**Background**

Contract electronics assemblers build many different circuit boards in small and medium runs. They need a pick-and-place machine that takes surface-mount parts from tape and sets them on printed boards, in line between a paste printer and an oven. It is a middle-priced product, 300 a year. The maker is a machine builder with its own sheet-metal, welding and machining shops. There is no money for large steel moulds or die-casting dies.

**Goals**

- Place parts from 0.4 x 0.2 mm to 6 x 6 mm, up to 4 mm tall and 2 g.
- Place 12,000 parts an hour on mixed boards, within 50 µm at three sigma.
- Take boards from 60 x 60 to 440 x 400 mm, 0.4 to 4 mm thick.
- Hold at least 50 lanes of 8 mm tape. Any feeder is changed by hand, without tools.
- Spent tape must not hang out or need clearing during a job.
- Most customers load from one long side. Some will later want both, so the frame should suit both.

**Constraints**

- Board transport height 900 to 950 mm, with 3 mm of free board edge (IPC-9851).
- Tapes of 8 to 56 mm (EIA-481), on reels up to 330 mm.
- Overall at most 1.9 m along the line, 2.3 m deep and 2.0 m high, also with covers open. At most 2,100 kg.
- Three-phase supply of 200 to 415 V, 1.8 kW. Air at 5 to 10 bar, at most 100 Nl/min.
- Two shifts a day in a heated hall.
- Nobody may reach moving parts. One person opens any cover with at most 110 N.
- Operators lean on the controls: 300 N down at the front edge.

---

**What a trip to the feeders costs**

The rate sets the layout. The board must stay still, or placed parts slide in their paste, so the head travels. A head with one nozzle needs two trips of some 0.26 s for each part, plus two dips: at best about 6,000 parts an hour. I need several nozzles. Fourteen in a row at the 12.5 mm feeder pitch would add 162.5 mm to the X travel, and thus to the machine's length, and would need fourteen lifting drives. I choose a revolver with fourteen nozzles and one lifting drive at the lowest station.

The revolver's shaft leans 20 degrees and the nozzles lie on a cone, so only the lowest stands upright. The others rise clear of the board. One step is 25.7 degrees. In 35 ms it peaks at 2 x 25.7 / 0.035 = 1,470 deg/s, inside the motor's 1,500. The raised tip is 12 mm above the board. Down and up in 40 ms peaks at 1.2 m/s, the Z drive's limit.

At 12,000 an hour, fourteen parts have 4.2 s. Twenty-eight steps and dips take 2.1 s. Two trips to the far board edge, 627 mm away, take 0.75 s. That leaves 1.35 s for longer moves between parts, for dwell and for settling.

Each nozzle segment has its own turning motor and its own vacuum ejector. A 3.2 mm bore at -0.8 bar holds 8.0 mm² x 0.08 N/mm² = 0.64 N. A 2 g part in the dip, at 120 m/s², needs 0.26 N. Small chips need a finer bore, 0.6 mm, so I alternate the two sizes. The price of alternating is that only seven nozzles take the heavy parts in one trip. A magazine on the fixed conveyor rail changes nozzles. Chips of 0.4 x 0.2 mm would be sucked into even the 0.6 mm bore, so seven nozzles of 0.12 mm are to come with the machine in a box, and the operator sets them in free pockets of the magazine for such a job.

**A light beam on a heavy frame**

The beam runs front to rear on two size 25 rails, 1,270 mm apart. Ball screws lose here: 2 m/s with a 40 mm lead is 3,000 rpm, and a 25 mm screw 1.3 m long starts to whip near 2,000. Linear motors have no such limit. One motor on one side would skew the beam whenever the carriage stands at the other end. So each end gets a motor, 420 N rated, and a scale of its own.

The beam is a two-chamber aluminium section, 120 x 72 mm, of about 10.6 kg. The same section in steel would weigh 31 kg, against some 53 kg for everything that moves in Y. With 1,800 N peak the gantry reaches 34 m/s². From 2 m/s it carries 105 J, and the motors stop it in 105 / 1,800 = 58 mm. If they fail, two buffers of 65 J each have to take it, the nearer one some 61 J with the carriage at one end. The carriage, about 15 kg, has 600 N peak and buffers of 50 J against its 47 J. Both margins rest on estimated masses, so gantry and carriage must be weighed, and get larger buffers if they are heavier.

The frame has to stay still under this. A cast bed would need a large pattern and an outside foundry, so I weld S235 plate: 25 mm walls and deck, with 40 mm girders under the Y rails. Rail seats are milled after welding. Beam and shoes are set square, then reamed together for dowels.

X travel is 760 mm. The nozzle reaches from -405 to +355 mm, and the outermost 8 mm lanes are picked at -391 and +347. In Y it reaches from -422 to +708, against a pick line at -403. A second feeder table at the rear would be picked at +403, well within the Y travel. Along X it would have to stand a little left of the middle, as the front one does.

**Boards of any thickness at one height**

The belts run at 886 mm, and the feet raise the machine by up to 65 mm, which covers 900 to 950. Three belt sections let one board wait, one be filled and one leave. Between sections the pulley axes are 48 mm apart, so a 60 mm board always touches a belt, and small skids bridge the gap. A lift table presses the board up against steel lips, so its top face always lies at 892 mm. Belt and lip are laid out to stay within the free 3 mm; the blade still has 0.1 mm too much play. One rail is fixed, and two linked lead screws move the other.

**Sixty lanes, and where the empty tape goes**

A docking trolley with the whole feeder bank would have to find its place again at every change. I keep the table on the frame and let the reels and the waste drawer stand on a cart. The table has 60 slots at 12.5 mm. A feeder's 3 mm cheek slides into a slot, its pin enters a stop bar, and a spring finger holds it until a firm pull.

Empty tape turns down behind the table to a blade. Its twin 32 mm pistons give 2 x 804 mm² x 0.5 MPa = 804 N. The edge is raked 2.4 degrees to cut the tapes in turn, which I estimate at 550 N, still to be tested. The pieces slide down a closed chute into a drawer.

**Two lids whose ways cross**

One hood hinged at the rear would lift its front edge to about 2.3 m at 35 degrees. Two hoods hinged near the middle stay at 1.81 m with the feet fully out. Their ways cross, so each lock is fed through the other's contact and only one opens at a time. The front roof's tail also dips behind the conveyor, so that hood opens only with the gantry in a 270 mm zone. I accept this.

The roofs are thermoformed ABS, which needs only a simple form. Foam tape lets them grow more than their aluminium sides. The handle rail is extruded and the windows are routed polycarbonate. The lower covers are 1.5 mm steel, laser-cut and folded. Most precision pieces are milled aluminium; at 300 a year none of them earns a casting die.

**Power, cables and building order**

A 2.5 kVA transformer turns any supply from 200 to 415 V into 230 V. The electrics hang on the outer faces of the side walls, behind screwed covers. Nine lines reach the gantry through two energy chains, the linear motors' power apart from the rest, and five go on to the carriage through a third. A stop first brakes the axes and drops their power 0.3 s later; the gantry needs 0.06 s.

Motors, rails, scales, cameras, valves and drives are bought. The frame comes first, then electrics, lift and conveyor, then cutter and feeder table. Y rails, shoes, beam and carriage follow. The motor coils slide in after their carriers are fixed, because the magnets pull hard. Head, covers, console and cart come last. For service the head comes off with four screws and returns to two dowels.

**Check against the brief**

The model below still lacks these changes: the 16 mm feeder, the 0.12 mm nozzles, the clamp blade's shorter pins, the 10 A breaker, the frame's fittings for a rear table with the shorter cart, the blanks for free slots, the stop when a blank or a feeder is pulled, and the thicker keyboard tray. All of them hold up its release.

- Parts: 0.4 x 0.2 mm to be tested. The chip's diagonal of 0.45 mm is less than the 0.6 mm bore, so its own nozzle has 0.12 mm, under the chip's 0.2 mm width. That holds 0.011 mm² x 0.08 N/mm² = 0.0009 N, and a chip of 0.1 mg needs 0.00001 N in the dip. But a pick more than 0.04 mm off the middle leaks. 2 g to be tested: the straight pull is covered, 0.64 N against 0.26 N, but a 35 ms step also drags the part sideways with 0.002 x 95 = 0.19 N, held by friction alone; if it slips, heavy parts need slower steps, and 50 ms halves the drag. 4 mm tall: met, as a hanging part passes over a placed one with 12 - 4 - 4 = 4 mm to spare.
- Rate: to be tested. The time budget closes, but dwell and settling are unproven.
- Accuracy: to be tested. The scales resolve 0.5 µm.
- Boards: met, 50 to 460 mm wide, up to 490 mm long, 0.3 to 4.5 mm thick.
- Lanes: met, 60, with 8 mm reels up to 12 mm wide. The standard allows 14.4 mm, and such reels can't all stand side by side at this pitch; with every sixth slot free, five take 72 of 75 mm, which still makes 50 lanes. Feeders change by hand.
- Tapes: missed at 16 mm. There are feeders for 8, 12, 24, 32, 44 and 56 mm; the 16 mm one is still to be designed, two slots wide, as 4 + 16 mm fit in 25 mm. Reels of 330 mm fit.
- Spent tape: cut and collected; cutting force to be tested. An hour of 8 mm tape, at 4 mm a part, is 48 m x 8 mm x 0.8 mm = 0.3 litres, and the drawer holds some 45. The peeled cover film gathers in a hollow in each feeder's nose; whether that lasts a whole job is to be tested.
- Transport height: met, 886 to 951 mm.
- Free board edge: missed by 0.1 mm, and to be tested once mended. The clamp blade can slide on its pins to 4 + 1.3 - 2.2 = 3.1 mm, so their shoulders must shrink from 1.3 to 1.1 mm. The lip reaches in 2.95 mm, but its screw holes leave 0.2 mm of play each way, so it has to be set with a gauge.
- Feeding from both sides: missed as built. The travel reaches a rear table, but the frame lacks its bars, the cutter's welded end plates and the threads for cutter, tape duct and cart. To take a table later, every frame must have them from the start, because welding them in later would warp the milled rail seats. The bars add some 25 kg, the floor behind the conveyor must come in two halves to get past them, and the rear conveyor posts must be lifted over them. With a second cart the depth would be 1,181 + 1,130 = 2,311 mm, so the cart must become at least 11 mm shorter.
- Size: met with one cart, 1.66 m by 2.04 m, 1.81 m high with a hood open.
- Mass: estimated at 1,850 kg, or 1,875 kg with the rear bars, to be weighed.
- Power: 1.8 kW to be tested. At 200 V the transformer's 2.5 kVA draw 7.2 A, so the 6 A breaker must become a 10 A one.
- Air: met. Fourteen ejectors take 84 Nl/min. One cut for each trip to the feeders, 14 a minute at 0.5 Nl, adds 7 Nl/min, and the lift 0.3 Nl a board: some 92 of the 100 allowed.
- Guarding: missed. Six free slots leave a gap of 75 by 200 mm, so an arm reaches the head. The board openings are slots of 590 by 20 mm, as at 137 mm high they would let an arm in too. Through 20 mm a hand gets 120 mm deep at most (ISO 13857), and its first way up to the gantry lies 229 mm in. But the conveyor belts turn right behind these slots, where a finger reaches them. They pull with 0.4 Nm / 0.02 m = 20 N; whether that may stay is still to be asked of the buyer; if not, covers must close the gaps to the neighbouring machines. Free slots need blanks, and as blanks and feeders come out by hand, pulling one must stop the axes through the safety relay. The blank has to be worked out together with the sensors for the 60 slots, which are still to be chosen. Then to be tested with finger and arm probes.
- Cover force: estimated at 90 N, to be tested.
- Console, 300 N: met at the middle of the edge. The post sees 300 x 291 / 7,530 = 12 MPa, or some 35 MPa at its cable holes, the tray's arms about 40 MPa and the post's brackets about 115 MPa, all against the 235 MPa of S235. A corner of the tray stands 102 mm out from its arm, and its 3 mm sheet sees 152 MPa there, near its yield; to be tested. It has to become 4 mm S235. Its lip with 40 mm of sheet then has a section modulus of 293 mm³, and 300 x 102 / 293 = 104 MPa leaves a margin like the brackets' at the middle. The nearer arm then takes some 470 N and sees about 125 MPa; to be tested. A load at the corner also twists the brackets with 300 N x 0.212 m = 64 Nm, which their 115 MPa leaves out; to be tested too.
- Two-shift life: to be tested.
- Price: not costed.

design.py (build123d, millimetres) builds the pieces and their assembly, and ends with product, the parts list, where each made piece names the folder of its shop programs. Its other words: bodies: what moves as one, the first standing still; joins: how the copies of a body hold; joints: a tree, each at 0 in the pose drawn; stops: copies that meet at the end of a range; loops: pins that close a linkage; couples: gears, screws, belts and cables; followers: pushed along until they touch; cables: drawn only; order: each copy with the way it comes from, and how far; show: about six seconds of the product at work; yearly: how many are made in a year; spec: the ratings, loads, sizes and flows of such a product; drives: what moves each axis; tools: tool points with their payload; tolerances: datums, sizes and fits that matter, by piece. Part 1 of 7:

FILE: design.py
"""Pieces that occur once are drawn from the datum of their sub-assembly (machine, head or segment);
pieces that repeat are drawn about their own origin."""

import math
from collections import defaultdict
from contextlib import contextmanager
from typing import NamedTuple

from build123d import *


X, Y, Z = Vector(1, 0, 0), Vector(0, 1, 0), Vector(0, 0, 1)
HERE, HALF_TURN = Location(), Rot(0, 0, 180)
ADD, CUT = Mode.ADD, Mode.SUBTRACT
LEFT, RIGHT = -1, 1
BOTH = (LEFT, RIGHT)
STANDING = (Align.CENTER, Align.CENTER, Align.MIN)


# ---------------------------------------------------------------- features

def sin(degrees):
    return math.sin(math.radians(degrees))


def cos(degrees):
    return math.cos(math.radians(degrees))


def facing(point, way, x_dir=None):
    """A place at point whose z runs along way."""
    return Location(Plane(Vector(point), x_dir=x_dir, z_dir=Vector(way)))


def sketch(plane, corners):
    """A polygon; a third number on a corner is its radius."""
    with BuildSketch(plane) as outline:
        with BuildLine():
            Polyline(*[corner[:2] for corner in corners], close=True)
        make_face()
        for u, v, radius in [corner for corner in corners if len(corner) > 2]:
            fillet(outline.vertices().sort_by_distance((u, v, 0))[0], radius)
    return outline.sketch


def prism(axis, a, b, corners, mode=ADD):
    """Extrudes an outline from a to b: (y, z) along X, (x, z) along Y, (x, y) along Z."""
    low, high = sorted((a, b))
    plane = Plane.YZ.offset(low) if axis is X else Plane.XZ.offset(-low) if axis is Y else Plane.XY.offset(low)
    extrude(sketch(plane, corners), high - low, dir=axis, mode=mode)


def oblong(us, vs, radius=0):
    """The corners of a rectangle."""
    return [(u, v, radius) if radius else (u, v) for u, v in ((us[0], vs[0]), (us[1], vs[0]), (us[1], vs[1]), (us[0], vs[1]))]


def about(middle, size):
    return middle - size / 2, middle + size / 2


def block(xs, ys, zs, mode=ADD):
    with Locations((sum(xs) / 2, sum(ys) / 2, sum(zs) / 2)):
        Box(abs(xs[1] - xs[0]), abs(ys[1] - ys[0]), abs(zs[1] - zs[0]), mode=mode)


def rounds(points, way, d, length, mode=ADD):
    """Cylinders that start at the points and run along way."""
    with Locations(*[facing(point, way) for point in points]):
        Cylinder(d / 2, length, align=STANDING, mode=mode)


def holes(points, way, d, depth):
    rounds(points, way, d, depth, CUT)


def turned(corners, mode=ADD):
    """Revolves an outline of (radius, z) about Z."""
    revolve(sketch(Plane.XZ, corners), Axis.Z, mode=mode)


def ring(bore, outside, zs, mode=ADD):
    turned(oblong((bore / 2, outside / 2), zs), mode)


def folded(axis, a, b, line, t, radius=None, mode=ADD):
    """Bent sheet. line is one face of it, and the metal lies to its left (to its right if t is negative)."""
    ways = [(Vector(*q[:2]) - Vector(*p[:2])).normalized() for p, q in zip(line, line[1:])]
    near, far = [], []
    for corner, before, after in zip(line, ways[:1] + ways, ways + ways[-1:]):
        shift = Z.cross(before + after) * (t / (1 + before.dot(after)))
        turn = before.cross(after).Z * t
        inner = corner[2] if len(corner) > 2 else radius or abs(t)
        radii = [(), ()] if abs(turn) < 1e-9 else [(inner + abs(t),), (inner,)][::1 if turn > 0 else -1]
        near.append((*corner[:2], *radii[0]))
        far.append((corner[0] + shift.X, corner[1] + shift.Y, *radii[1]))
    prism(axis, a, b, near + far[::-1], mode)


def handed(side):
    """Turns the right-hand piece that is being built into the left-hand one."""
    if side == LEFT:
        mirror(about=Plane.YZ, mode=Mode.REPLACE)


def row(count, pitch, middle=0):
    return [middle + (k - (count - 1) / 2) * pitch for k in range(count)]


def circle(radius, angles, z):
    return [(radius * cos(angle), radius * sin(angle), z) for angle in angles]


# ---------------------------------------------------------------- screws and their holes
# Screws on the gantry, head, conveyor and cutter go in with medium threadlocker.

CAP, BUTTON, SUNK, SET = "ISO4762", "ISO7380", "ISO10642", "ISO4026"
SCREW_NAMES = {CAP: "Cap screw", BUTTON: "Button screw", SUNK: "Countersunk screw", SET: "Set screw"}
PITCH = {2: 0.4, 2.5: 0.45, 3: 0.5, 4: 0.7, 5: 0.8, 6: 1, 8: 1.25, 10: 1.5, 20: 2.5}
CLEARANCE = {2: 2.4, 2.5: 2.9, 3: 3.4, 4: 4.5, 5: 5.5, 6: 6.6, 8: 9, 10: 11}
CAP_HEAD = {2: 3.8, 2.5: 4.5, 3: 5.5, 4: 7, 5: 8.5, 6: 10, 8: 13, 10: 16}
BUTTON_HEAD = {2.5: 4.7, 3: 5.7, 4: 7.6, 5: 9.5, 6: 10.5, 8: 14, 10: 17.5}
COUNTERBORE = {2: 4.4, 2.5: 5.5, 3: 6.5, 4: 8.5, 5: 9.5, 6: 11, 8: 15, 10: 18}


class Screws(NamedTuple):
    """A pattern of like screws: where the heads bear, the way the shanks point, and the thickness they pass."""
    kind: str
    d: float
    length: float
    grip: float
    way: Vector
    seats: list

    def at(self, place):
        moved = lambda point: (place * Pos(point)).position
        return self._replace(way=moved(self.way) - place.position, seats=[moved(seat) for seat in self.seats])

    def hand(self, side):
        flip = lambda point: Vector(side * Vector(point).X, Vector(point).Y, Vector(point).Z)
        return self._replace(way=flip(self.way), seats=[flip(seat) for seat in self.seats])

    def along(self, distance):
        return [Vector(seat) + self.way * distance for seat in self.seats]

    @property
    def thread_end(self):
        return self.length + 1.5 * PITCH[self.d] + 0.2

    @property
    def threads(self):
        """The tapped holes of a bought part that takes these screws."""
        return [{"male": False, "d": self.d, "pitch": PITCH[self.d], "from": list(a), "to": list(b)}
                for a, b in zip(self.along(self.grip), self.along(self.thread_end))]


def clearance(screws, sunk=0):
    """Clearance holes; sunk is the depth of a counterbore above the seat."""
    holes(screws.along(-0.5), screws.way, CLEARANCE[screws.d], screws.grip + 1)
    if sunk:
        holes(screws.along(-sunk), screws.way, COUNTERBORE[screws.d], sunk)
    if screws.kind == SUNK:
        with Locations(*[facing(seat, screws.way) for seat in screws.seats]):
            Cone(1.12 * screws.d, 0, 1.12 * screws.d, align=STANDING, mode=CUT)


def tapped(screws, through=0):
    """Tapped holes: through a wall of that thickness, or blind with the tap drill's run-on."""
    pitch, end = PITCH[screws.d], screws.grip + through if through else screws.thread_end
    holes(screws.along(screws.grip - 0.5), screws.way, screws.d, end - screws.grip + (1 if through else 0.5))
    if not through:
        holes(screws.along(end), screws.way, screws.d - pitch, 1.6 * pitch)


def sockets(screws):
    """The plain tapped holes of a bought part."""
    holes(screws.along(screws.grip), screws.way, screws.d, screws.thread_end - screws.grip)


def male(d, pitch, a, b):
    return [{"male": True, "d": d, "pitch": pitch, "from": list(a), "to": list(b)}]


def female(d, pitch, a, b):
    return [{"male": False, "d": d, "pitch": pitch, "from": list(a), "to": list(b)}]


def make_screw(kind, d, length):
    """ISO 4762, 7380, 10642 and 4026."""
    r, top = d / 2, {CAP: d, BUTTON: 0.55 * d}.get(kind, 0)
    if kind == CAP:
        head = [(r, 0), (CAP_HEAD[d] / 2, 0), (CAP_HEAD[d] / 2, 0.9 * d), (0.45 * CAP_HEAD[d], d)]
    elif kind == BUTTON:
        head = [(r, 0), (BUTTON_HEAD[d] / 2, 0), (BUTTON_HEAD[d] / 2, 0.08 * d), (0.44 * BUTTON_HEAD[d], 0.24 * d), (0.21 * BUTTON_HEAD[d], top)]
    else:
        head = [(r, -0.62 * d), (1.12 * d, 0)] if kind == SUNK else [(r, 0)]
    with BuildPart() as part:
        turned([(0, -length), (0.38 * d, -length), (r, 0.12 * d - length), *head, (0, top)])
        prism(Z, top - 0.4 * d, top, [p[:2] for p in circle((0.46 if kind == CAP else 0.3) * d, range(0, 360, 60), 0)], CUT)
    return part.part


BEARINGS = {"683": (3, 4.3, 7, 3), "625": (5, 8.5, 16, 5), "608": (8, 12.5, 22, 7), "6802": (15, 17.9, 24, 5), "6804": (20, 23.8, 32, 7)}


def make_bearing(number, which):
    """The inner ring, the outer ring or the whole of a ball bearing."""
    bore, split, outside, width = BEARINGS[number]
    with BuildPart() as part:
        ring(split + 0.1 if which == "outer" else bore, split if which == "inner" else outside, (0, width))
    return part.part


# ================================================================ sizes

# Body
HALF_W, HALF_D = 750, 833
SKIN = 1.5
COVER_Z = (116, 927)
FACE_X, FACE_Y = HALF_W - SKIN, HALF_D - SKIN   # the frame's faces under the covers
SILL_Z = (100, 120)
WALL_X, WALL_Y, WALL_Z = (530, 555), 797, (120, 920)
RIB_Y, RIB_T = (-600, -310, 310, 600), 20
TUNNEL_Y, TUNNEL_Z = 300, 776
OPENING_Y, OPENING_Z = 295, (878, 898)   # a slot for the boards and the parts on both their faces, too low for an arm
CROSS_Y, DECK_Z = (285, 310), (640, 665)
GIRDER_X, GIRDER_Z = (520, 736), (920, 960)
COLUMN_T, COLUMN_X, COLUMN_STEP_Z = 6, (560, 745), 612
SEAM_X, SEAM_Y = 569, 560
FOOT_X, FOOT_Y, FOOT_D, FOOT_BLOCK, FOOT_BLOCK_Z = 600, 757, 135, 90, 55
LINE_RISE, FOOT_STUD_Z = 65, 175   # the feet lift the belts from 886 to the 900, 930 or 950 of a line (IPC-9851)
INLET = (668, 680)   # mains on the left, air on the right
BAY_X, FILLER_Z = (-415, 363), 672
SWITCH_AT = (-640, 772)
LOUVRE_L, LOUVRE_W, LOUVRE_H = 70, 10, 6
LOUVRES = [(y, z) for y in row(4, 135, -20) for z in row(7, 22, 230)]

# Hoods
BAND_Z, ARM_X = (930, 1030), (742, HALF_W)
SIDE_X, SIDE_LAP_Y, SIDE_LAP_Z = (740, HALF_W), -810, BAND_Z[1] - 18   # outer faces of the front and the rear hood's sides; the front ones swing 2 clear inside the rear arms
BAND_LIP = [(-857, BAND_Z[1], 12), (-857, 998, 6), (-HALF_D, 994, 2)]
PIVOT_Y, PIVOT_Z, BOSS_R = 88, 996, 66
HOOD_OPENS, BOWS_Y = 35, (-80, 320)
HOOD_RIB_T, HOOD_RIB_Z, HOOD_RIBS_Y = 4, (1177, 1217), (-635, -435)
ROOF_T = (5, 5.1)   # front and rear, as the sheet thins in forming
PANE_T, HOOD_T, GLUE = 5, 2, 0.2
FOAM_T = 2   # panes and roofs are bonded with foam tape, which takes up their 1.4 mm of thermal movement
ROOF_X = (310, 414, HALF_W)   # edge of the valley, crest, side; heights below are the roof's underside there
EAVES = (1331, 1383, 1349)
FRONT_ROOF, FRONT_FLAT_Y, ROOF_SEAM_X = (1374, 1459, 1416), (-500, 400), 681
REAR_ROOF, REAR_FLAT_Y = (1398, 1479, 1434), (470, 600)
BROW, BROW_Y = (1382, 1467, 1424), 370   # where the rear hood laps over the front one
SPRING_X, SPRING_FOOT, SPRING_HEAD = 726.5, (128, 970), (640, 997)   # the springs' lever grows from 28 to 46 as the hood opens
PIVOT_BLOCK_X = (705, 736)

# Y axis: size 25 rails and an iron-core linear motor under each shoe
Y_RANGE, SHOE_Y, SHOE_L = (-465, 665), -100, 270
Y_RAIL_X, Y_RAIL_HOLES, Y_MOTOR_X, Y_MAGNET_L = 635, 24, 560, 456
SHOE_X, SHOE_Z = (515, 700), (1000, 1016)
Y_BLOCKS = (-92, 92)
Y_STOP, STOP_T, Y_BUFFER_L, Y_BUFFER_AT = 732, 10, 32, (676, 1008)
Y_SCALE_X = 680

# X axis: size 15 rails on the beam's rear face, the motor on top
BEAM_X, BEAM_Y, BEAM_Z = 600, (-200, -80), (1016, 1088)
X_POSE, X_HALF_TRAVEL = -10, 380
X_RAIL_Z, X_RAIL_HOLES, X_BLOCKS = (1031, 1073), 17, (-70, 70)
X_LAND_X, X_LAND_H, X_LAND_Z = 505, 1.5, (X_RAIL_Z[0] + 8, X_RAIL_Z[1] - 7.5)   # the upper rail's reference edge
X_MOTOR_Y, X_MAGNET_L, X_SCALE_Y = -170, 516, -110
CARRIAGE_X, CARRIAGE_Y, CARRIAGE_Z = 110, (-52, -40), (930, 1205)
BRACKET_X, BRACKET_Z = 160, (1138, 1180)

# Head: the segments lie on a cone about the leaning star, and the lowest stands upright
NOZZLES, LEAN, CONE_L, Z_STROKE = 14, 20, 190, 16
Z_OVER = 0.5   # Z's upper stop lies this far above the place where jaw and raceway line up
WORK_Z, TIP_Z = 892, 904
BASE_T, STAR_STANDOFF = 8, 75
NOZZLE_X, NOZZLE_Y = -25, CARRIAGE_Y[1] + BASE_T + STAR_STANDOFF

# Conveyor
LANE, LANE_RANGE, FIXED_RAIL_Y = 300, (50, 460), -238
RAIL_L, RAIL_T, RAIL_Z, SLIDER_T = 1490, 12, (815, 886.2), 42
GUIDE_Y, EDGE_STRIP = 2.2, 2.95   # the board's edge runs GUIDE_Y off the rail; belt, blade and lip keep to its free 3 mm (IPC-9851)
RAIL_GAPS = [lane + 2 * GUIDE_Y for lane in (LANE, *LANE_RANGE)]   # as drawn, least and most
PULLEY_D, PULLEY_Z, BELT_SPAN = 40, 865, 450
SECTIONS = [(-273, -723), (225, -225), (273, 723)]   # x of the driven pulley and of the idler
POST_X, POST_Y = 450, (FIXED_RAIL_Y - RAIL_T, FIXED_RAIL_Y + RAIL_GAPS[2] + RAIL_T + SLIDER_T)
ROD_Z, LEAD_Z, LEAD = 735, 785, 3
LIFT_Z, LIFT_STROKE, CLAMP_STROKE = (769, 779), 30, 9
LIFT_GUIDES = [(x, y) for x in (-200, 200) for y in (-170, 170)]

# Feeder table: 60 slots; each feeder as (first slot, slots taken, tape colour)
SLOTS, SLOT_PITCH, SLOT_X = 60, 12.5, -400
TABLE_X, TABLE_Y, TABLE_Z, SLOT_DEPTH = (-413, 361), (-900, -344), (670, 690), 5
TABLE_BARS_Y = (-590, -420)
FEEDER_Y, PICK_Y, CHEEK_T = (-940, -356), -403, 3
FEEDERS = [(6, 6, "silver"), (16, 4, "blue"), (20, 4, "grey"), (26, 5, "grey"), (32, 3, "white"), (38, 2, "grey"), (42, 2, "grey"), (46, 3, "grey"),
           (50, 2, "white"), (52, 2, "grey"), (54, 1, "white"), (55, 1, "blue"), (56, 1, "blue"), (57, 1, "white"), (58, 1, "white"), (59, 1, "white")]
TAPE_W = {1: 8, 2: 12, 3: 24, 4: 32, 5: 44, 6: 56}   # EIA-481 tapes, by slots taken
REEL_D, REEL_AT, PACK_D = 330, (-925, 358), 296

# Cart
CART_X, LEG_X, LEG_W = -18, 387, 50   # the legs' middles lie LEG_X to each side of CART_X
LEG_Y, LEG_Z = (-1127, -316), (30, 190)
BIN_X, BIN_Y, BIN_T = 392, (-1125, -700), 2
ROLLER_D, ROLLER_SPREAD = 20, 95
ROLLER_Z = REEL_AT[1] - math.sqrt(((REEL_D + ROLLER_D) / 2) ** 2 - ROLLER_SPREAD ** 2)
DRAWER_X, DRAWER_Y, DRAWER_Z = 345, (-1110, -600), (35, 178)

# Console
POST_AT, POST_D, POST_WALL, POST_Z = (668, -890), 48.3, 6, (810, 1545)
MONITOR_AT, MONITOR_SIZE = (685, -975, 1317), (440, 380)
DESK_X, TRAY_X = (590, 778), (488, 880)
DESK_LINE = [(-917, 1120), (-950, 1120), (-1020, 1056), (-1020, 1030)]
TRAY_AT, TRAY_SLOPE, TRAY_L, TRAY_T = (-1022, 1016), 22, 166, 3


# ================================================================ frame and covers

RIB_SCREWS = {y: Screws(BUTTON, 5, 12, SKIN, -X, [(HALF_W, y, z) for z in (180, 520, 860)]) for y in RIB_Y}
FILLER_SCREWS = Screws(BUTTON, 4, 8, SKIN, Y, [(561, -HALF_D, z) for z in (742, 905)])
DOOR_SCREWS = Screws(BUTTON, 5, 8, SKIN, Y, [(714, -HALF_D, z) for z in (162, 366, 570)])
COLUMN_SCREWS = Screws(BUTTON, 5, 8, SKIN, Y, [(x, -HALF_D, z) for x in (642, 677) for z in (665, 738)])
SWITCH_SCREWS = Screws(BUTTON, 4, 10, SKIN + 3, Y, [(SWITCH_AT[0] + x, -HALF_D - 3, SWITCH_AT[1] + z) for x in (-51, 51) for z in (-58, 58)])
FORK_SCREWS = Screws(BUTTON, 6, 12, SKIN + 4, Y, [(POST_AT[0] + x, -HALF_D - 4, z) for x in (-11, 11) for z in (793, 862)])
DECK_COVER_SCREWS = Screws(BUTTON, 5, 12, SKIN, X, [(WALL_X[0] - SKIN, y, 872) for y in (370, 760)])
DOCK_X = 405   # beside the reel bin, where a driver reaches from the front
DOCK_SCREWS = Screws(CAP, 8, 20, 6, Y, [(CART_X + side * DOCK_X, LEG_Y[1], 215) for side in BOTH])
WALL_PORTS = [(220, 400, 70), (-200, 720, 50), (-500, 640, 40)]   # cable ways as (y, z, diameter)
FAN_AT = (0, 230)
EARTH_STUD = Screws(BUTTON, 5, 12, 1, X, [(-WALL_X[1] - 1, -760, 400)])
TIE_X, TIE_T = (WALL_X[0], 744), 6


def make_sill():
    """The plinth under one side box."""
    with BuildPart() as part:
        chamfer_y = FACE_Y - (COLUMN_X[0] - WALL_X[0])
        prism(Z, *SILL_Z, [(WALL_X[0], -chamfer_y), (COLUMN_X[0], -FACE_Y), (FACE_X, -FACE_Y, 8), (FACE_X, FACE_Y, 8), (COLUMN_X[0], FACE_Y), (WALL_X[0], chamfer_y)])
        holes([(FOOT_X, end * FOOT_Y, SILL_Z[0]) for end in BOTH], Z, 26, 20)
        holes([(*INLET, SILL_Z[0])], Z, 20, 20)   # M20 x 1.5 for a gland
    return part.part


def make_foot_block():
    with BuildPart() as part:
        Box(FOOT_BLOCK, FOOT_BLOCK, SILL_Z[0] - FOOT_BLOCK_Z, align=STANDING)
        holes([(0, 0, 0)], Z, 20, SILL_Z[0] - FOOT_BLOCK_Z)   # M20
    return part.part


def make_foot():
    with BuildPart() as part:
        turned([(0, 0), (FOOT_D / 2, 0), (FOOT_D / 2, 11, 4), (32, 19), (30, 40, 3), (10, 40), (10, FOOT_STUD_Z), (0, FOOT_STUD_Z)])
    return part.part


def make_nut(d, flats, height):
    with BuildPart() as part:
        prism(Z, 0, height, [p[:2] for p in circle(flats / 2 / cos(30), range(0, 360, 60), 0)])
        holes([(0, 0, 0)], Z, d, height)
    return part.part


def make_wall(side):
    """The inner wall of a side box. The electrics hang on its outer face."""
    with BuildPart() as part:
        prism(X, side * WALL_X[0], side * WALL_X[1], [(-WALL_Y, WALL_Z[0]), (WALL_Y, WALL_Z[0]), (WALL_Y, WALL_Z[1]), (TUNNEL_Y, WALL_Z[1]), (TUNNEL_Y, TUNNEL_Z),
                                                      (-TUNNEL_Y, TUNNEL_Z), (-TUNNEL_Y, WALL_Z[1]), (-WALL_Y, WALL_Z[1])])
        for y, z, d in WALL_PORTS + [(*FAN_AT, 110)] * (side == LEFT):
            holes([(side * WALL_X[0], y, z)], X * side, d, WALL_X[1] - WALL_X[0])
        tapped(DECK_COVER_SCREWS.hand(side))
        for screws in wall_screws(side) + [EARTH_STUD] * (side == LEFT):
            tapped(screws)
    return part.part


def make_rib():
    """Stiffens the side box, carries the covers and lets the harness through"""
    with BuildPart() as part:
        block((WALL_X[1], FACE_X), about(0, RIB_T), WALL_Z)
        for zs in ((190, 430), (500, 740)):
            prism(Y, *about(0, RIB_T), oblong((585, 705), zs, 30), CUT)
        tapped(RIB_SCREWS[RIB_Y[0]].at(Pos(0, -RIB_Y[0], 0)))
    return part.part


def make_shelf():
    """The floor of the conveyor tunnel, over the electrics"""
    with BuildPart() as part:
        block((WALL_X[1], FACE_X - 2), (-TUNNEL_Y, TUNNEL_Y), (TUNNEL_Z - 6, TUNNEL_Z))
    return part.part


def make_cross_wall(end):
    with BuildPart() as part:
        block((-WALL_X[0], WALL_X[0]), (end * CROSS_Y[0], end * CROSS_Y[1]), (WALL_Z[0], DECK_Z[0]))
        if end > 0:
            prism(Y, *CROSS_Y, oblong((-330, 330), (230, 530), 50), CUT)   # cooling air leaves here
        else:
            tapped(DOCK_SCREWS, through=CROSS_Y[1] - CROSS_Y[0])
            holes(ANVIL_SCREWS.along(WASHER_T), -Y, 8.5, CROSS_Y[1] - CROSS_Y[0])
            tapped(CHUTE_SCREWS)
            tapped(LID_STUDS)
            tapped(CUTTER_GUARD_SCREWS)
    return part.part


def make_deck():
    """Carries the conveyor and the lift table"""
    with BuildPart() as part:
        block((-WALL_X[0], WALL_X[0]), (-CROSS_Y[1], CROSS_Y[1]), DECK_Z)
        holes([(x, y, DECK_Z[0]) for x, y in LIFT_GUIDES], Z, 28.5, 25)
        for x, y in LIFT_GUIDES:
            tapped(LIFT_BUSH_SCREWS.at(Pos(x, y, DECK_Z[1])))
        for place in POST_PLACES:
            tapped(POST_FOOT_SCREWS.at(place))
        tapped(LIFT_CYLINDER_SCREWS)
        tapped(DUCT_SCREWS)
    return part.part


def make_table_bar():
    """Spans the feeder bay under the table"""
    with BuildPart() as part:
        block((-WALL_X[0], WALL_X[0]), about(0, 30), (TABLE_Z[0] - 50, TABLE_Z[0]))
        clearance(TABLE_SCREWS)
        tapped(CUTTER_SCREWS)
        tapped(GUIDE_SCREWS)
        tapped(CUTTER_COVER_SCREWS)
        for side in BOTH:
            tapped(BAY_FLOOR_SCREW.hand(side))
    return part.part


def make_girder():
    """Carries a Y rail against three dowels, the magnets, the end stops and the hood pivots."""
    with BuildPart() as part:
        block(GIRDER_X, (-WALL_Y, WALL_Y), GIRDER_Z)
        holes([(x, y, GIRDER_Z[0]) for x, y, _ in RAIL_DOWELS], Z, 6, GIRDER_Z[1] - GIRDER_Z[0])
        tapped(Y_RAIL_SCREWS.at(Y_RAIL_PLACE))
        for y in row(3, Y_MAGNET_L):
            tapped(Y_MAGNET_SCREWS.at(Pos(Y_MOTOR_X, y, GIRDER_Z[1])))
        tapped(PIVOT_BLOCK_SCREWS)
        tapped(HOOD_SWITCH_SCREWS)
        tapped(PARK_SCREWS.at(HALF_TURN))
        for end in BOTH:
            tapped(stop_screws(end))
            holes([(PORT_X, end * y, GIRDER_Z[0]) for y in PORTS_Y], Z, 21, GIRDER_Z[1] - GIRDER_Z[0])
    return part.part


def make_column(side):
    """Closes the end of a side box. Its lower inner edge is folded back to the wall."""
    inner_y, bevel = -FACE_Y + COLUMN_T, COLUMN_X[0] - WALL_X[0]
    with BuildPart() as part:
        folded(Z, WALL_Z[0], COLUMN_STEP_Z - 6, [(WALL_X[0], -FACE_Y + bevel), (COLUMN_X[0], -FACE_Y), (COLUMN_X[1], -FACE_Y)], COLUMN_T, 8)
        block((COLUMN_X[0] + 12, COLUMN_X[1]), (-FACE_Y, inner_y), (COLUMN_STEP_Z - 6, COLUMN_STEP_Z))
        block((512, COLUMN_X[1]), (-FACE_Y, inner_y), (COLUMN_STEP_Z, COVER_Z[1]))
        tapped(FILLER_SCREWS, through=COLUMN_T)
        handed(side)
        if side == LEFT:
            prism(Y, -FACE_Y, inner_y, oblong(about(SWITCH_AT[0], 94), about(SWITCH_AT[1], 100), 4), CUT)
            tapped(SWITCH_SCREWS, through=COLUMN_T)
        else:
            prism(Y, -FACE_Y, inner_y, oblong((600, 700), (160, 570), 15), CUT)
            holes([(POST_AT[0], -FACE_Y, POST_Z[0] + 18)], Y, 22, COLUMN_T)   # console cables
            for screws in (DOOR_SCREWS, COLUMN_SCREWS, FORK_SCREWS):
                tapped(screws, through=COLUMN_T)
    return part.part


def make_column_tie():
    """Holds a column's top to the girder's end, against a push on the console"""
    with BuildPart() as part:
        block(about(0, TIE_X[1] - TIE_X[0]), (COLUMN_T - FACE_Y, -WALL_Y), (COVER_Z[1] - TIE_T, COVER_Z[1]))
    return part.part


def make_column_filler():
    """Closes the electrics' room between a column and the wall's end"""
    with BuildPart() as part:
        block(about(0, TIE_T), (COLUMN_T - FACE_Y, -WALL_Y), (COLUMN_STEP_Z, COVER_Z[1] - TIE_T))
    return part.part


def make_girder_strip():
    """Roofs the electrics' room between the girder and the covers"""
    with BuildPart() as part:
        block((GIRDER_X[1], FACE_X - 0.5), about(0, WALL_Y - TUNNEL_Y), (GIRDER_Z[0], GIRDER_Z[0] + TIE_T))
    return part.part


def make_cable_tray():
    """Carries the motor cables from wall to wall"""
    y, z, _ = WALL_PORTS[0]
    near, far = about(y, 80)
    with BuildPart() as part:
        folded(X, -WALL_X[0], WALL_X[0], [(near, z + 8), (near, z - 28), (far, z - 28), (far, z + 8)], 2)
    return part.part


def make_hood_buffer():
    with BuildPart() as part:
        block((580, 730), (-FACE_Y, -FACE_Y + COLUMN_T), (COVER_Z[1], BAND_Z[0]))
    return part.part


def corner_cover(front_x):
    """The right front corner's sheet, from front_x round to the side seam."""
    folded(Z, *COVER_Z, [(front_x, -HALF_D), (HALF_W, -HALF_D), (HALF_W, -SEAM_Y - 1)], SKIN)
    clearance(RIB_SCREWS[RIB_Y[0]])


def make_switch_cover():
    with BuildPart() as part:
        corner_cover(SEAM_X + 1)
        handed(LEFT)
        prism(Y, -HALF_D, -FACE_Y, oblong(about(SWITCH_AT[0], 94), about(SWITCH_AT[1], 100), 4), CUT)
        clearance(SWITCH_SCREWS)
    return part.part


def make_console_cover():
    with BuildPart() as part:
        corner_cover(SEAM_X + 1)
        block((SEAM_X, 724), (-HALF_D, -FACE_Y), (COVER_Z[0], COLUMN_STEP_Z + 2), CUT)
        holes([(POST_AT[0], -HALF_D, POST_Z[0] + 18)], Y, 22, SKIN)
        clearance(COLUMN_SCREWS)
        clearance(FORK_SCREWS)
    return part.part


def make_rear_cover(side):
    with BuildPart() as part:
        corner_cover(SEAM_X + 1)
        handed(side)
    return part.part


def make_column_door():
    with BuildPart() as part:
        prism(Y, -HALF_D, -FACE_Y, oblong((566, 722), (126, COLUMN_STEP_Z - 1), 3))
        clearance(DOOR_SCREWS)
    return part.part


def make_side_panel():
    """The end wall, with the board opening and the louvres of the electrics."""
    with BuildPart() as part:
        block((FACE_X, HALF_W), (-SEAM_Y + 1, SEAM_Y - 1), COVER_Z)
        block((FACE_X, HALF_W), (-OPENING_Y, OPENING_Y), OPENING_Z, CUT)
        with Locations(*[Pos(0, y, z) for y, z in LOUVRES]):
            add(louvre(HALF_W))
            add(louvre(FACE_X), mode=CUT)
        for y in RIB_Y[1:3]:
            clearance(RIB_SCREWS[y])
    return part.part


def louvre(x):
    """The room under a louvre's hood, on the face at x; it opens downward."""
    low, high, half = -LOUVRE_W / 2, LOUVRE_W / 2, LOUVRE_L / 2
    with BuildPart() as part:
        prism(Y, -half, half, [(x - SKIN, low), (x + LOUVRE_H, low), (x, high), (x - SKIN, high)])
        prism(Z, low, high, [(x - SKIN, -half), (x, -half), (x + LOUVRE_H, LOUVRE_H - half), (x + LOUVRE_H, half - LOUVRE_H), (x, half), (x - SKIN, half)], Mode.INTERSECT)
        block((FACE_X - 5, FACE_X), (-half, half), (low, high), CUT)
    return part.part


GUARD_SCREWS = Screws(BUTTON, 4, 10, SKIN, -X, [(0, y, 909) for y in (-822, -808)])


def make_filler(side):
    """Closes the bay beside the feeders, and returns along them."""
    inner = abs(BAY_X[side > 0])
    with BuildPart() as part:
        folded(Z, FILLER_Z, COVER_Z[1], [(inner, -HALF_D + 130), (inner, -HALF_D), (SEAM_X - 1, -HALF_D)], SKIN)
        clearance(FILLER_SCREWS)
        clearance(GUARD_SCREWS.at(Pos(inner + SKIN, 0, 0)))
        if side == RIGHT:
            block((460, SEAM_X - 1), (-HALF_D, -FACE_Y), (COLUMN_STEP_Z + 2, FILLER_Z))
            holes([(460, -HALF_D, 883), (542, -HALF_D, 914), (542, -HALF_D, 827)], Y, 7, SKIN)
        holes([(478, -HALF_D, FILLER_Z + 9)], Y, 4.5, SKIN)
        handed(side)
    return part.part


BAY_FLOOR_T = 2
BAY_FLOOR_SCREW = Screws(BUTTON, 5, 12, BAY_FLOOR_T, -Z, [(480, 0, TABLE_Z[0] + BAY_FLOOR_T)])


def make_bay_floor(side):
    """Lies on the table bars behind a filler, so that no arm gets up to the gantry beside the feeder table"""
    inner, outer, front, rear = abs(BAY_X[side > 0]) + 3, WALL_X[0] - 1, COLUMN_T + 1 - FACE_Y, -CROSS_Y[1]
    with BuildPart() as part:
        prism(Z, TABLE_Z[0], TABLE_Z[0] + BAY_FLOOR_T, oblong((inner, outer), (front, rear), 3))
        for y in TABLE_BARS_Y:
            clearance(BAY_FLOOR_SCREW.at(Pos(0, y, 0)))
        handed(side)
    return part.part


def make_guard_bar():
    """Keeps fingers out above the feeders."""
    with BuildPart() as part:
        block(BAY_X, (-830, -800), (901.5, 916.5))
        for side in BOTH:
            tapped(GUARD_SCREWS.at(Pos(abs(BAY_X[side > 0]) + SKIN, 0, 0)).hand(side))
        tapped(COMB_SCREWS)
    return part.part


def make_rear_panel():
    """Closes the bay where the two-sided build has its second table"""
    with BuildPart() as part:
        block((-SEAM_X + 1, SEAM_X - 1), (-HALF_D, -FACE_Y), (COVER_Z[0] + 9, COVER_Z[1]))
        folded(X, -500, 500, [(-HALF_D, 140), (-HALF_D, COVER_Z[0]), (-HALF_D + 25, COVER_Z[0])], SKIN)
        for side in BOTH:
            clearance(FILLER_SCREWS.hand(side))
    return part.part


def make_bay_cover():
    """The dark floor behind the conveyor."""
    with BuildPart() as part:
        folded(Y, 320, WALL_Y, [(WALL_X[0], 855), (WALL_X[0], 890), (-WALL_X[0], 890), (-WALL_X[0], 855)], SKIN)
        for side in BOTH:
            clearance(DECK_COVER_SCREWS.hand(side))
    return part.part


SWITCH_PLACE = facing((SWITCH_AT[0], -HALF_D, SWITCH_AT[1]), -Y, X)
SWITCH_DEPTH = 30
SWITCH_BODY_SCREWS = Screws(BUTTON, 3, 16, 10, -Z, [(x, y, 7 - SWITCH_DEPTH) for x in (-28, 28) for y in (-28, 28)])


def make_switch_recess():
    with BuildPart() as part:
        prism(Z, 0, 3, oblong(about(0, 116), about(0, 131), 4))
        extrude(sketch(Plane.XY, oblong(about(0, 93), about(0, 99), 5)), SWITCH_DEPTH + 3, dir=-Z, taper=1)
        extrude(sketch(Plane.XY.offset(3), oblong(about(0, 88), about(0, 94), 3)), SWITCH_DEPTH + 3, dir=-Z, taper=1, mode=CUT)
        block(about(0, 45), about(0, 45), (-SWITCH_DEPTH - 3, -SWITCH_DEPTH), CUT)
        clearance(SWITCH_SCREWS.at(SWITCH_PLACE.inverse()))
        clearance(SWITCH_BODY_SCREWS)
    return part.part


def make_main_switch():
    with BuildPart() as part:
        prism(Z, -SWITCH_DEPTH, 7 - SWITCH_DEPTH, oblong(about(0, 67), about(0, 67), 4))
        block(about(0, 44), about(0, 44), (-SWITCH_DEPTH - 55, -SWITCH_DEPTH))
        holes([(0, 0, 7 - SWITCH_DEPTH)], -Z, 8.1, 20)
        clearance(SWITCH_BODY_SCREWS)
    return part.part


def make_switch_collar():
    with BuildPart() as part:
        ring(8.1, 58, (7 - SWITCH_DEPTH, 21 - SWITCH_DEPTH))
    return part.part


def make_switch_knob():
    with BuildPart() as part:
        turned([(0, -SWITCH_DEPTH - 12), (4, -SWITCH_DEPTH - 12), (4, 21.1 - SWITCH_DEPTH), (22, 21.1 - SWITCH_DEPTH), (21, 28 - SWITCH_DEPTH), (0, 28 - SWITCH_DEPTH)])
        prism(Z, 22 - SWITCH_DEPTH, 16, [(-8, 20, 5), (-7, -34, 5), (7, -34, 5), (8, 20, 5)])
    return part.part


# ================================================================ hoods

TOP_OF_GIRDER = GIRDER_Z[1]
PORT_X, PORTS_Y = 709, row(4, 28, 379)   # the harness comes up here
PIVOT_BLOCK_SCREWS = Screws(CAP, 8, 65, 50, -Z, [(sum(PIVOT_BLOCK_X) / 2, y, TOP_OF_GIRDER + 50) for y in (-45, 45)])
PIVOT_SCREWS = Screws(BUTTON, 10, 35, 18, -X, [(PIVOT_BLOCK_X[1] + 18, end * PIVOT_Y, PIVOT_Z) for end in BOTH])
SPRING_FOOT_X, SPRING_HEAD_X = about(SPRING_X, 10)
SPRING_L = math.dist(SPRING_FOOT, SPRING_HEAD)
ARM_TURNED = Pos(sum(ARM_X), 0, 0) * HALF_TURN   # the same arm, pointing to the rear
FLANGE_Y = {-1: (FRONT_FLAT_Y[0] + 4, FRONT_FLAT_Y[1] - 44), 1: (REAR_FLAT_Y[0] + 4, REAR_FLAT_Y[1] - 4)}
FRAME_Y = (PANE_T + FOAM_T - HALF_D, PANE_T + FOAM_T + 3 - HALF_D)
WINDOW_HALF = [(716, BAND_Z[1] + 6), (716, 1264), (662, 1297), (662, 1338), (ROOF_X[1], 1361), (ROOF_X[0], 1308)]


def roof_heights(hood, y):
    """The underside at valley, crest and side: level along the middle, falling in arcs at the ends."""
    top, flat = (FRONT_ROOF, FRONT_FLAT_Y) if hood < 0 else (REAR_ROOF, REAR_FLAT_Y)
    if flat[0] <= y <= flat[1]:
        return top
    edge, start, end = (BROW, flat[0], BROW_Y) if hood > 0 and y < flat[0] else (EAVES, flat[hood > 0], hood * HALF_D)
    radii = [((end - start) ** 2 + (high - low) ** 2) / (2 * (high - low)) for high, low in zip(top, edge)]
    return [high - radius + math.sqrt(radius ** 2 - (y - start) ** 2) for high, radius in zip(top, radii)]


def shoulder_z(hood, x, y):
    """The roof's underside between crest and side."""
    _, crest, side = roof_heights(hood, y)
    return crest + (side - crest) * (abs(x) - ROOF_X[1]) / (ROOF_X[2] - ROOF_X[1])


def roof_line(hood, y, xs, drop=0):
    """The roof's underside across the machine, from xs[0] to xs[1]."""
    valley, crest, _ = roof_heights(hood, y)
    creases = [(-ROOF_X[1], crest), (-ROOF_X[0], valley), (ROOF_X[0], valley), (ROOF_X[1], crest)]
    ends = [(x, shoulder_z(hood, x, y) - drop) for x in xs]
    return [ends[0], *[(x, z - drop, 15) for x, z in creases if xs[0] < x < xs[1]], ends[1]]


def roof_section(hood, y, xs):
    """One thickness of sheet on the roof's line."""
    under, t = roof_line(hood, y, xs), ROOF_T[hood > 0]
    fall = max(abs(a - b) for a, b in zip(roof_heights(hood, y * 0.9999), roof_heights(hood, y))) / abs(y * 0.0001)
    slopes = [(q[1] - p[1]) / (q[0] - p[0]) for p, q in zip(under, under[1:])]
    lifts = [t * math.sqrt(1 + slope ** 2 + (0.85 * fall) ** 2) for slope in slopes]
    over = [(under[0][0], under[0][1] + lifts[0])]
    for (x, z, radius), s0, s1, l0, l1 in zip(under[1:-1], slopes, slopes[1:], lifts, lifts[1:]):
        shift = (l1 - l0) / (s0 - s1)
        over.append((x + shift, z + l0 + s0 * shift, radius + (t if s0 > s1 else -t)))
    over.append((under[-1][0], under[-1][1] + lifts[-1]))
    return sketch(Plane.XZ.offset(-y), under + over[::-1])


def roof(hood, xs):
    """Lofts the roof from end to end."""
    stations = (-HALF_D, *FRONT_FLAT_Y) if hood < 0 else (BROW_Y, *REAR_FLAT_Y, HALF_D)
    for a, b in zip(stations, stations[1:]):
        count = 2 if (a, b) in (FRONT_FLAT_Y, REAR_FLAT_Y) else 9
        loft([roof_section(hood, a + (b - a) * k / (count - 1), xs) for k in range(count)])


def make_front_roof():
    with BuildPart() as part:
        roof(-1, (-ROOF_SEAM_X + 1, ROOF_SEAM_X - 1))
    return part.part


def make_roof_edge(side):
    with BuildPart() as part:
        roof(-1, (ROOF_SEAM_X + 1, SIDE_X[0] + 2))
        handed(side)
    return part.part


def make_rear_roof():
    with BuildPart() as part:
        roof(1, (-HALF_W, HALF_W))
    return part.part


def hood_side(hood, x, outline, flange_y):
    """A hood's right side wall, outer face at x. It follows the roof's arc and folds in under its level part."""
    flat, pane_y = (FRONT_FLAT_Y if hood < 0 else REAR_FLAT_Y), hood * (HALF_D - PANE_T)
    under = lambda y: shoulder_z(hood, x, y) - GLUE
    start, level = flat[hood > 0], under(flat[0])
    with BuildSketch(Plane.YZ.offset(x - HOOD_T)) as wall:
        with BuildLine():
            ThreePointArc(*[(y, under(y)) for y in (start, (start + pane_y) / 2, pane_y)])
            Polyline((pane_y, under(pane_y)), *outline, (start, level - 12), (start, level))
        make_face()
    extrude(wall.sketch, HOOD_T, dir=X)
    folded(Y, *flange_y, [(x, level - 30), (x, level - FOAM_T), (x - 90, shoulder_z(hood, x - 90, flat[0]) - GLUE - FOAM_T)], HOOD_T)


def make_front_hood_side(side):
    """Laps its arm on a packing strip, and swings in behind the rear hood's side."""
    pane_y, end = PANE_T - HALF_D, FRONT_FLAT_Y[1] - 4
    level = shoulder_z(-1, SIDE_X[0], 0) - GLUE - 12
    outline = [(pane_y, BAND_Z[1]), (SIDE_LAP_Y, BAND_Z[1]), (SIDE_LAP_Y, SIDE_LAP_Z), (60, SIDE_LAP_Z), (38, 1090), (38, 1106), (end, level - 2), (end, level)]
    with BuildPart() as part:
        hood_side(-1, SIDE_X[0], outline, FLANGE_Y[-1])
        handed(side)
    return part.part


def make_rear_hood_side(side):
    """Stands on its arm's upper edge, flush with it."""
    under = lambda y: (y, shoulder_z(1, HALF_W, y) - GLUE)
    start = REAR_FLAT_Y[0]
    outline = [(HALF_D - PANE_T, BAND_Z[1]), (12, BAND_Z[1]), (5, 1062), under(BROW_Y), under(BROW_Y + 33), under(BROW_Y + 66), under(start), (start, under(start)[1] - 12)]
    with BuildPart() as part:
        hood_side(1, HALF_W, outline, FLANGE_Y[1])
        holes([(ARM_X[0], PIVOT_Y, PIVOT_Z)], X, 2 * BOSS_R + 0.4, ARM_X[1] - ARM_X[0])
        handed(side)
    return part.part


def make_hood_rib():
    """Stiffens the front hood's side from within."""
    with BuildPart() as part:
        prism(X, *about(0, HOOD_RIB_T), oblong((-780, -100), HOOD_RIB_Z, 5))
        for y in HOOD_RIBS_Y:
            prism(X, *about(0, HOOD_RIB_T), oblong(about(y, 30), (BAND_Z[1] + 20, HOOD_RIB_Z[1]), 5))
    return part.part


def make_roof_bow():
    """Carries the front roof across the machine, from under one side's flange to the other"""
    wall, step, depth = SIDE_X[0] - HOOD_T, SIDE_X[0] - 94, 28
    end = [(x, shoulder_z(-1, x, 0) - FOAM_T - drop) for x, drop in ((step, HOOD_T + 0.25), (wall - 4, HOOD_T + 0.25), (wall, 7))]
    with BuildPart() as part:
        prism(Y, -2, 2, [*[(-x, z) for x, z in end[::-1]], *roof_line(-1, 0, (-step, step), GLUE + FOAM_T), *end, *roof_line(-1, 0, (-wall, wall), depth)[::-1]])
    return part.part


def make_bow_tape():
    xs = about(0, 2 * SIDE_X[0] - 200)
    with BuildPart() as part:
        prism(Y, -2, 2, roof_line(-1, 0, xs, GLUE) + roof_line(-1, 0, xs, GLUE + FOAM_T)[::-1])
    return part.part


def make_flange_tape(hood):
    xs, ys = (SIDE_X[hood > 0] - 88, SIDE_X[hood > 0] - 5), FLANGE_Y[hood]
    with BuildPart() as part:
        prism(Y, *about(0, ys[1] - ys[0]), roof_line(hood, ys[0], xs, GLUE) + roof_line(hood, ys[0], xs, GLUE + FOAM_T)[::-1])
    return part.part


def make_hood_arm():
    """The red band along the side. Its nose closes the handle lip, and the pivot boss is at its other end."""
    thickness = ARM_X[1] - ARM_X[0]
    with BuildPart() as part:
        prism(X, *ARM_X, [(-HALF_D, BAND_Z[0]), (-PIVOT_Y, BAND_Z[0]), (-PIVOT_Y, BAND_Z[1]), *BAND_LIP])
        rounds([(ARM_X[0], -PIVOT_Y, PIVOT_Z)], X, 2 * BOSS_R, thickness)
        holes([(ARM_X[0], -PIVOT_Y, PIVOT_Z)], X, 22, thickness)
        holes([(ARM_X[0], -SPRING_HEAD[0], SPRING_HEAD[1])], X, 8, thickness)   # M8 for the gas spring
    return part.part


def make_hood_packing():
    """Lies between a front arm and the hood's side"""
    with BuildPart() as part:
        block(about(0, ARM_X[0] - SIDE_X[0]), (SIDE_LAP_Y, -PIVOT_Y + 50), (SIDE_LAP_Z, BAND_Z[1]))
    return part.part


def make_spring_boss():
    """Welded inside the arm, so that the gas spring's eye runs right at its pin's shoulder"""
    with BuildPart() as part:
        ring(8, 28, (0, ARM_X[0] - SPRING_HEAD_X))   # M8
    return part.part


BAND_OUTLINE = [(-HALF_D, BAND_Z[0], 1), (-815, BAND_Z[0], 1), (-815, BAND_Z[1], 1), *BAND_LIP]
STRIKE_Z, BAND_LAND_T = (948, 1008), 8   # the band's rear wall is thickened to a land for each of the strike's screws
BAND_LANDS = [[(-818, z - 5, 1), (-815 - BAND_LAND_T, z - 5, 1), (-815 - BAND_LAND_T, z + 5, 1), (-818, z + 5, 1)] for z in STRIKE_Z]
BAND_VOIDS = [[(-830, 933, 2), (-818, 933, 2), *BAND_LANDS[0], (-818, 991, 2), (-830, 991, 2)],
              [(-832, 997, 2), (-818, 997, 2), *BAND_LANDS[1], (-818, 1027, 2), (-854, 1027, 9), (-854, 1000.5, 3)]]


def make_hood_band():
    """The red front rail, whose lip is the hood's handle."""
    with BuildPart() as part:
        prism(X, -ARM_X[0], ARM_X[0], BAND_OUTLINE)
        for void in BAND_VOIDS:
            prism(X, -ARM_X[0], ARM_X[0], void, CUT)
        tapped(STRIKE_SCREWS, through=BAND_LAND_T)
    return part.part


def window_outline(hood, half, y, drop=GLUE):
    return [(half, BAND_Z[1]), *roof_line(hood, hood * y, (-half, half), drop)[::-1], (-half, BAND_Z[1])]


def window_opening():
    return [(x, z, 3) for x, z in WINDOW_HALF + [(-x, z) for x, z in WINDOW_HALF[::-1]]]


def make_window_frame(hood):
    """The black border behind the pane; its seams are welded from inside the hood."""
    with BuildPart() as part:
        prism(Y, *FRAME_Y, window_outline(hood, SIDE_X[hood > 0] - HOOD_T, HALF_D - PANE_T, GLUE + FOAM_T))
        prism(Y, *FRAME_Y, window_opening(), CUT)
    return part.part


def make_window_tape(hood):
    """Lies on the border under the pane, and turns over its upper edge under the roof."""
    half, ys = SIDE_X[hood > 0] - HOOD_T, (FRAME_Y[0] - FOAM_T, FRAME_Y[1])
    with BuildPart() as part:
        prism(Y, *ys, window_outline(hood, half - 0.5, HALF_D - PANE_T))
        prism(Y, *FRAME_Y, window_outline(hood, half, HALF_D - PANE_T, GLUE + FOAM_T), CUT)
        prism(Y, *ys, window_opening(), CUT)
    return part.part


def make_pane(hood):
    with BuildPart() as part:
        prism(Y, -HALF_D, PANE_T - HALF_D, window_outline(hood, SIDE_X[hood > 0], HALF_D))
    return part.part


def make_slot_strip():
    """One engraved mark over each slot, in two rows."""
    with BuildPart() as part:
        block(BAY_X, (-HALF_D - 2, -HALF_D), (BAND_Z[0] + 2, 990))
        with BuildSketch(Plane.XZ.offset(HALF_D + 2)) as marks:
            with Locations(*[(SLOT_X + (k + 0.5) * SLOT_PITCH, 947 + 28 * (k % 2)) for k in range(SLOTS)]):
                RectangleRounded(9, 24, 2.2)
        extrude(marks.sketch, 0.5, dir=Y, mode=CUT)
    return part.part


TROUGH_SCREWS = Screws(SUNK, 4, 12, 3, X, [(PIVOT_BLOCK_X[0] - 3, y, z) for y in (-150, 150) for z in (975, 998)])


def make_pivot_block():
    """Carries both hoods' pivots and the feet of their gas springs"""
    reach = TROUGH_SCREWS.seats[-1][1] + 15
    with BuildPart() as part:
        block(PIVOT_BLOCK_X, (-110, 110), (TOP_OF_GIRDER, TOP_OF_GIRDER + 50))
        half = [(SPRING_FOOT_X, reach), (SPRING_FOOT_X, 110, 8), (PIVOT_BLOCK_X[1], 110)]
        prism(Z, TOP_OF_GIRDER, TOP_OF_GIRDER + 50, [(PIVOT_BLOCK_X[0], reach), *half, *[(p[0], -p[1], *p[2:]) for p in half[::-1]], (PIVOT_BLOCK_X[0], -reach)])
        clearance(PIVOT_BLOCK_SCREWS)
        tapped(PIVOT_SCREWS)
        tapped(TROUGH_SCREWS)
        holes([(SPRING_FOOT_X, end * SPRING_FOOT[0], SPRING_FOOT[1]) for end in BOTH], -X, 8, 20)   # M8
    return part.part


def make_pivot_cap():
    """The grey disc on each boss; its stem is the hood's journal."""
    with BuildPart() as part:
        turned([(5.5, 0), (9.47, 0), (9.97, 0.5), (9.97, 15.2), (38, 15.2), (38, 17), (37, 18), (5.5, 18)])
    return part.part


def make_pivot_bush():
    with BuildPart() as part:
        turned([(10, 4), (11.02, 4), (11.02, 14), (15, 14), (15, 15), (10, 15)])
    return part.part


def make_spring_tube():
    with BuildPart() as part:
        rounds([(0, 0, 190)], Z, 18, SPRING_L - 210)
        rounds([(0, 0, SPRING_L - 21)], Z, 9, 16)
        rounds([(-4.8, 0, SPRING_L)], X, 18, 9.6)
        holes([(-5, 0, SPRING_L)], X, 10.1, 10)
        holes([(0, 0, 190)], Z, 8.1, 126)
    return part.part


def make_spring_rod():
    with BuildPart() as part:
        rounds([(0, 0, 5)], Z, 8, 295)
        rounds([(-4.8, 0, 0)], X, 18, 9.6)
        holes([(-5, 0, 0)], X, 10.1, 10)
    return part.part


def make_shoulder_screw(d, length, thread, thread_l):
    with BuildPart() as part:
        top = length + d / 2
        turned([(0, -thread_l), (thread / 2, -thread_l), (thread / 2, 0), (d / 2, 0), (d / 2, length), (d / 2 + 2.5, length), (d / 2 + 2.5, top), (0, top)])
        prism(Z, top - 2, top, [p[:2] for p in circle(0.3 * d, range(0, 360, 60), 0)], CUT)
    return part.part


# ================================================================ console

POST_SCREWS = Screws(BUTTON, 6, 12, 4, -X, [(POST_D / 2 + 4, POST_AT[1], z) for z in (824, 862)])
VESA_Y = POST_AT[1] - POST_D / 2
VESA_SCREWS = Screws(BUTTON, 4, 10, 4, -Y, [(MONITOR_AT[0] + x, VESA_Y, MONITOR_AT[2] + z) for x in (-50, 50) for z in (-50, 50)])   # VESA 100
DESK_BACK = VESA_Y - 6
DESK_WAY = (Vector(0, *DESK_LINE[1]) - Vector(0, *DESK_LINE[2])).normalized()
DESK_PLACE = facing((Vector(sum(DESK_X), *DESK_LINE[1]) + Vector(0, *DESK_LINE[2])) / 2, X.cross(DESK_WAY), X)
BUTTONS_X = (-53, 0, 53)
TRAY_PLACE = Pos(sum(TRAY_X) / 2, *TRAY_AT) * Rot(TRAY_SLOPE, 0, 0)
KEYBOARD_SCREWS = Screws(BUTTON, 4, 10, TRAY_T, Z, [(x, -TRAY_L / 2, -TRAY_T) for x in (-140, 140)])
TOWER_D, TOWER_LAMP_Z, TOWER_LAMP_H = 52, 1602, 32
TOWER_SCREW = Screws(BUTTON, 4, 16, POST_WALL, -Y, [(0, POST_D / 2, -10)])
TOWER_PLACE, MONITOR_LEAD_Z = Pos(*POST_AT, POST_Z[1]), 1225

def make_post_bracket(side):
    """One half of the fork that holds the post."""
    with BuildPart() as part:
        folded(Z, 782, 876, [(POST_D / 2 + 4, POST_AT[1] - 13), (POST_D / 2 + 4, -HALF_D), (0.25, -HALF_D)], 4)
        clearance(FORK_SCREWS.at(Pos(-POST_AT[0], 0, 0)))
        holes([(0, -HALF_D, POST_Z[0] + 18)], -Y, 22, 4)
        clearance(POST_SCREWS)
        handed(side)
    return part.part


def make_console_post():
    with BuildPart() as part:
        rounds([(*POST_AT, POST_Z[0])], Z, POST_D, POST_Z[1] - POST_Z[0])
        holes([(*POST_AT, POST_Z[0])], Z, POST_D - 2 * POST_WALL, POST_Z[1] - POST_Z[0])
        for side in BOTH:
            tapped(POST_SCREWS.hand(side).at(Pos(POST_AT[0], 0, 0)), through=POST_WALL + 2)
        holes([(*POST_AT, POST_Z[0] + 18)], Y, 22, POST_D)   # cable ways
        holes([(*POST_AT, z) for z in (1075, MONITOR_LEAD_Z)], -Y, 18, POST_D)
        holes(TOWER_SCREW.at(TOWER_PLACE).along(-1), -Y, CLEARANCE[4], POST_WALL + 3)
    return part.part


def make_post_cap():
    with BuildPart() as part:
        rounds([(*POST_AT, POST_Z[0])], -Z, POST_D - 2, 3)
    return part.part


def make_grommet(hole, bore, length):
    """Its wall is squeezed a tenth in the hole"""
    r = hole / 2
    with BuildPart() as part:
        turned([(bore / 2, -length), (r + 0.2, -length), (r + 0.2, 0), (r + 1.5, 0), (r + 1.5, 1), (r + 0.5, 2), (bore / 2, 2)])
    return part.part


def make_monitor_plate():
    with BuildPart() as part:
        prism(Y, VESA_Y - 4, VESA_Y, oblong(about(MONITOR_AT[0], 120), about(MONITOR_AT[2], 120), 8))
        clearance(VESA_SCREWS)
    return part.part
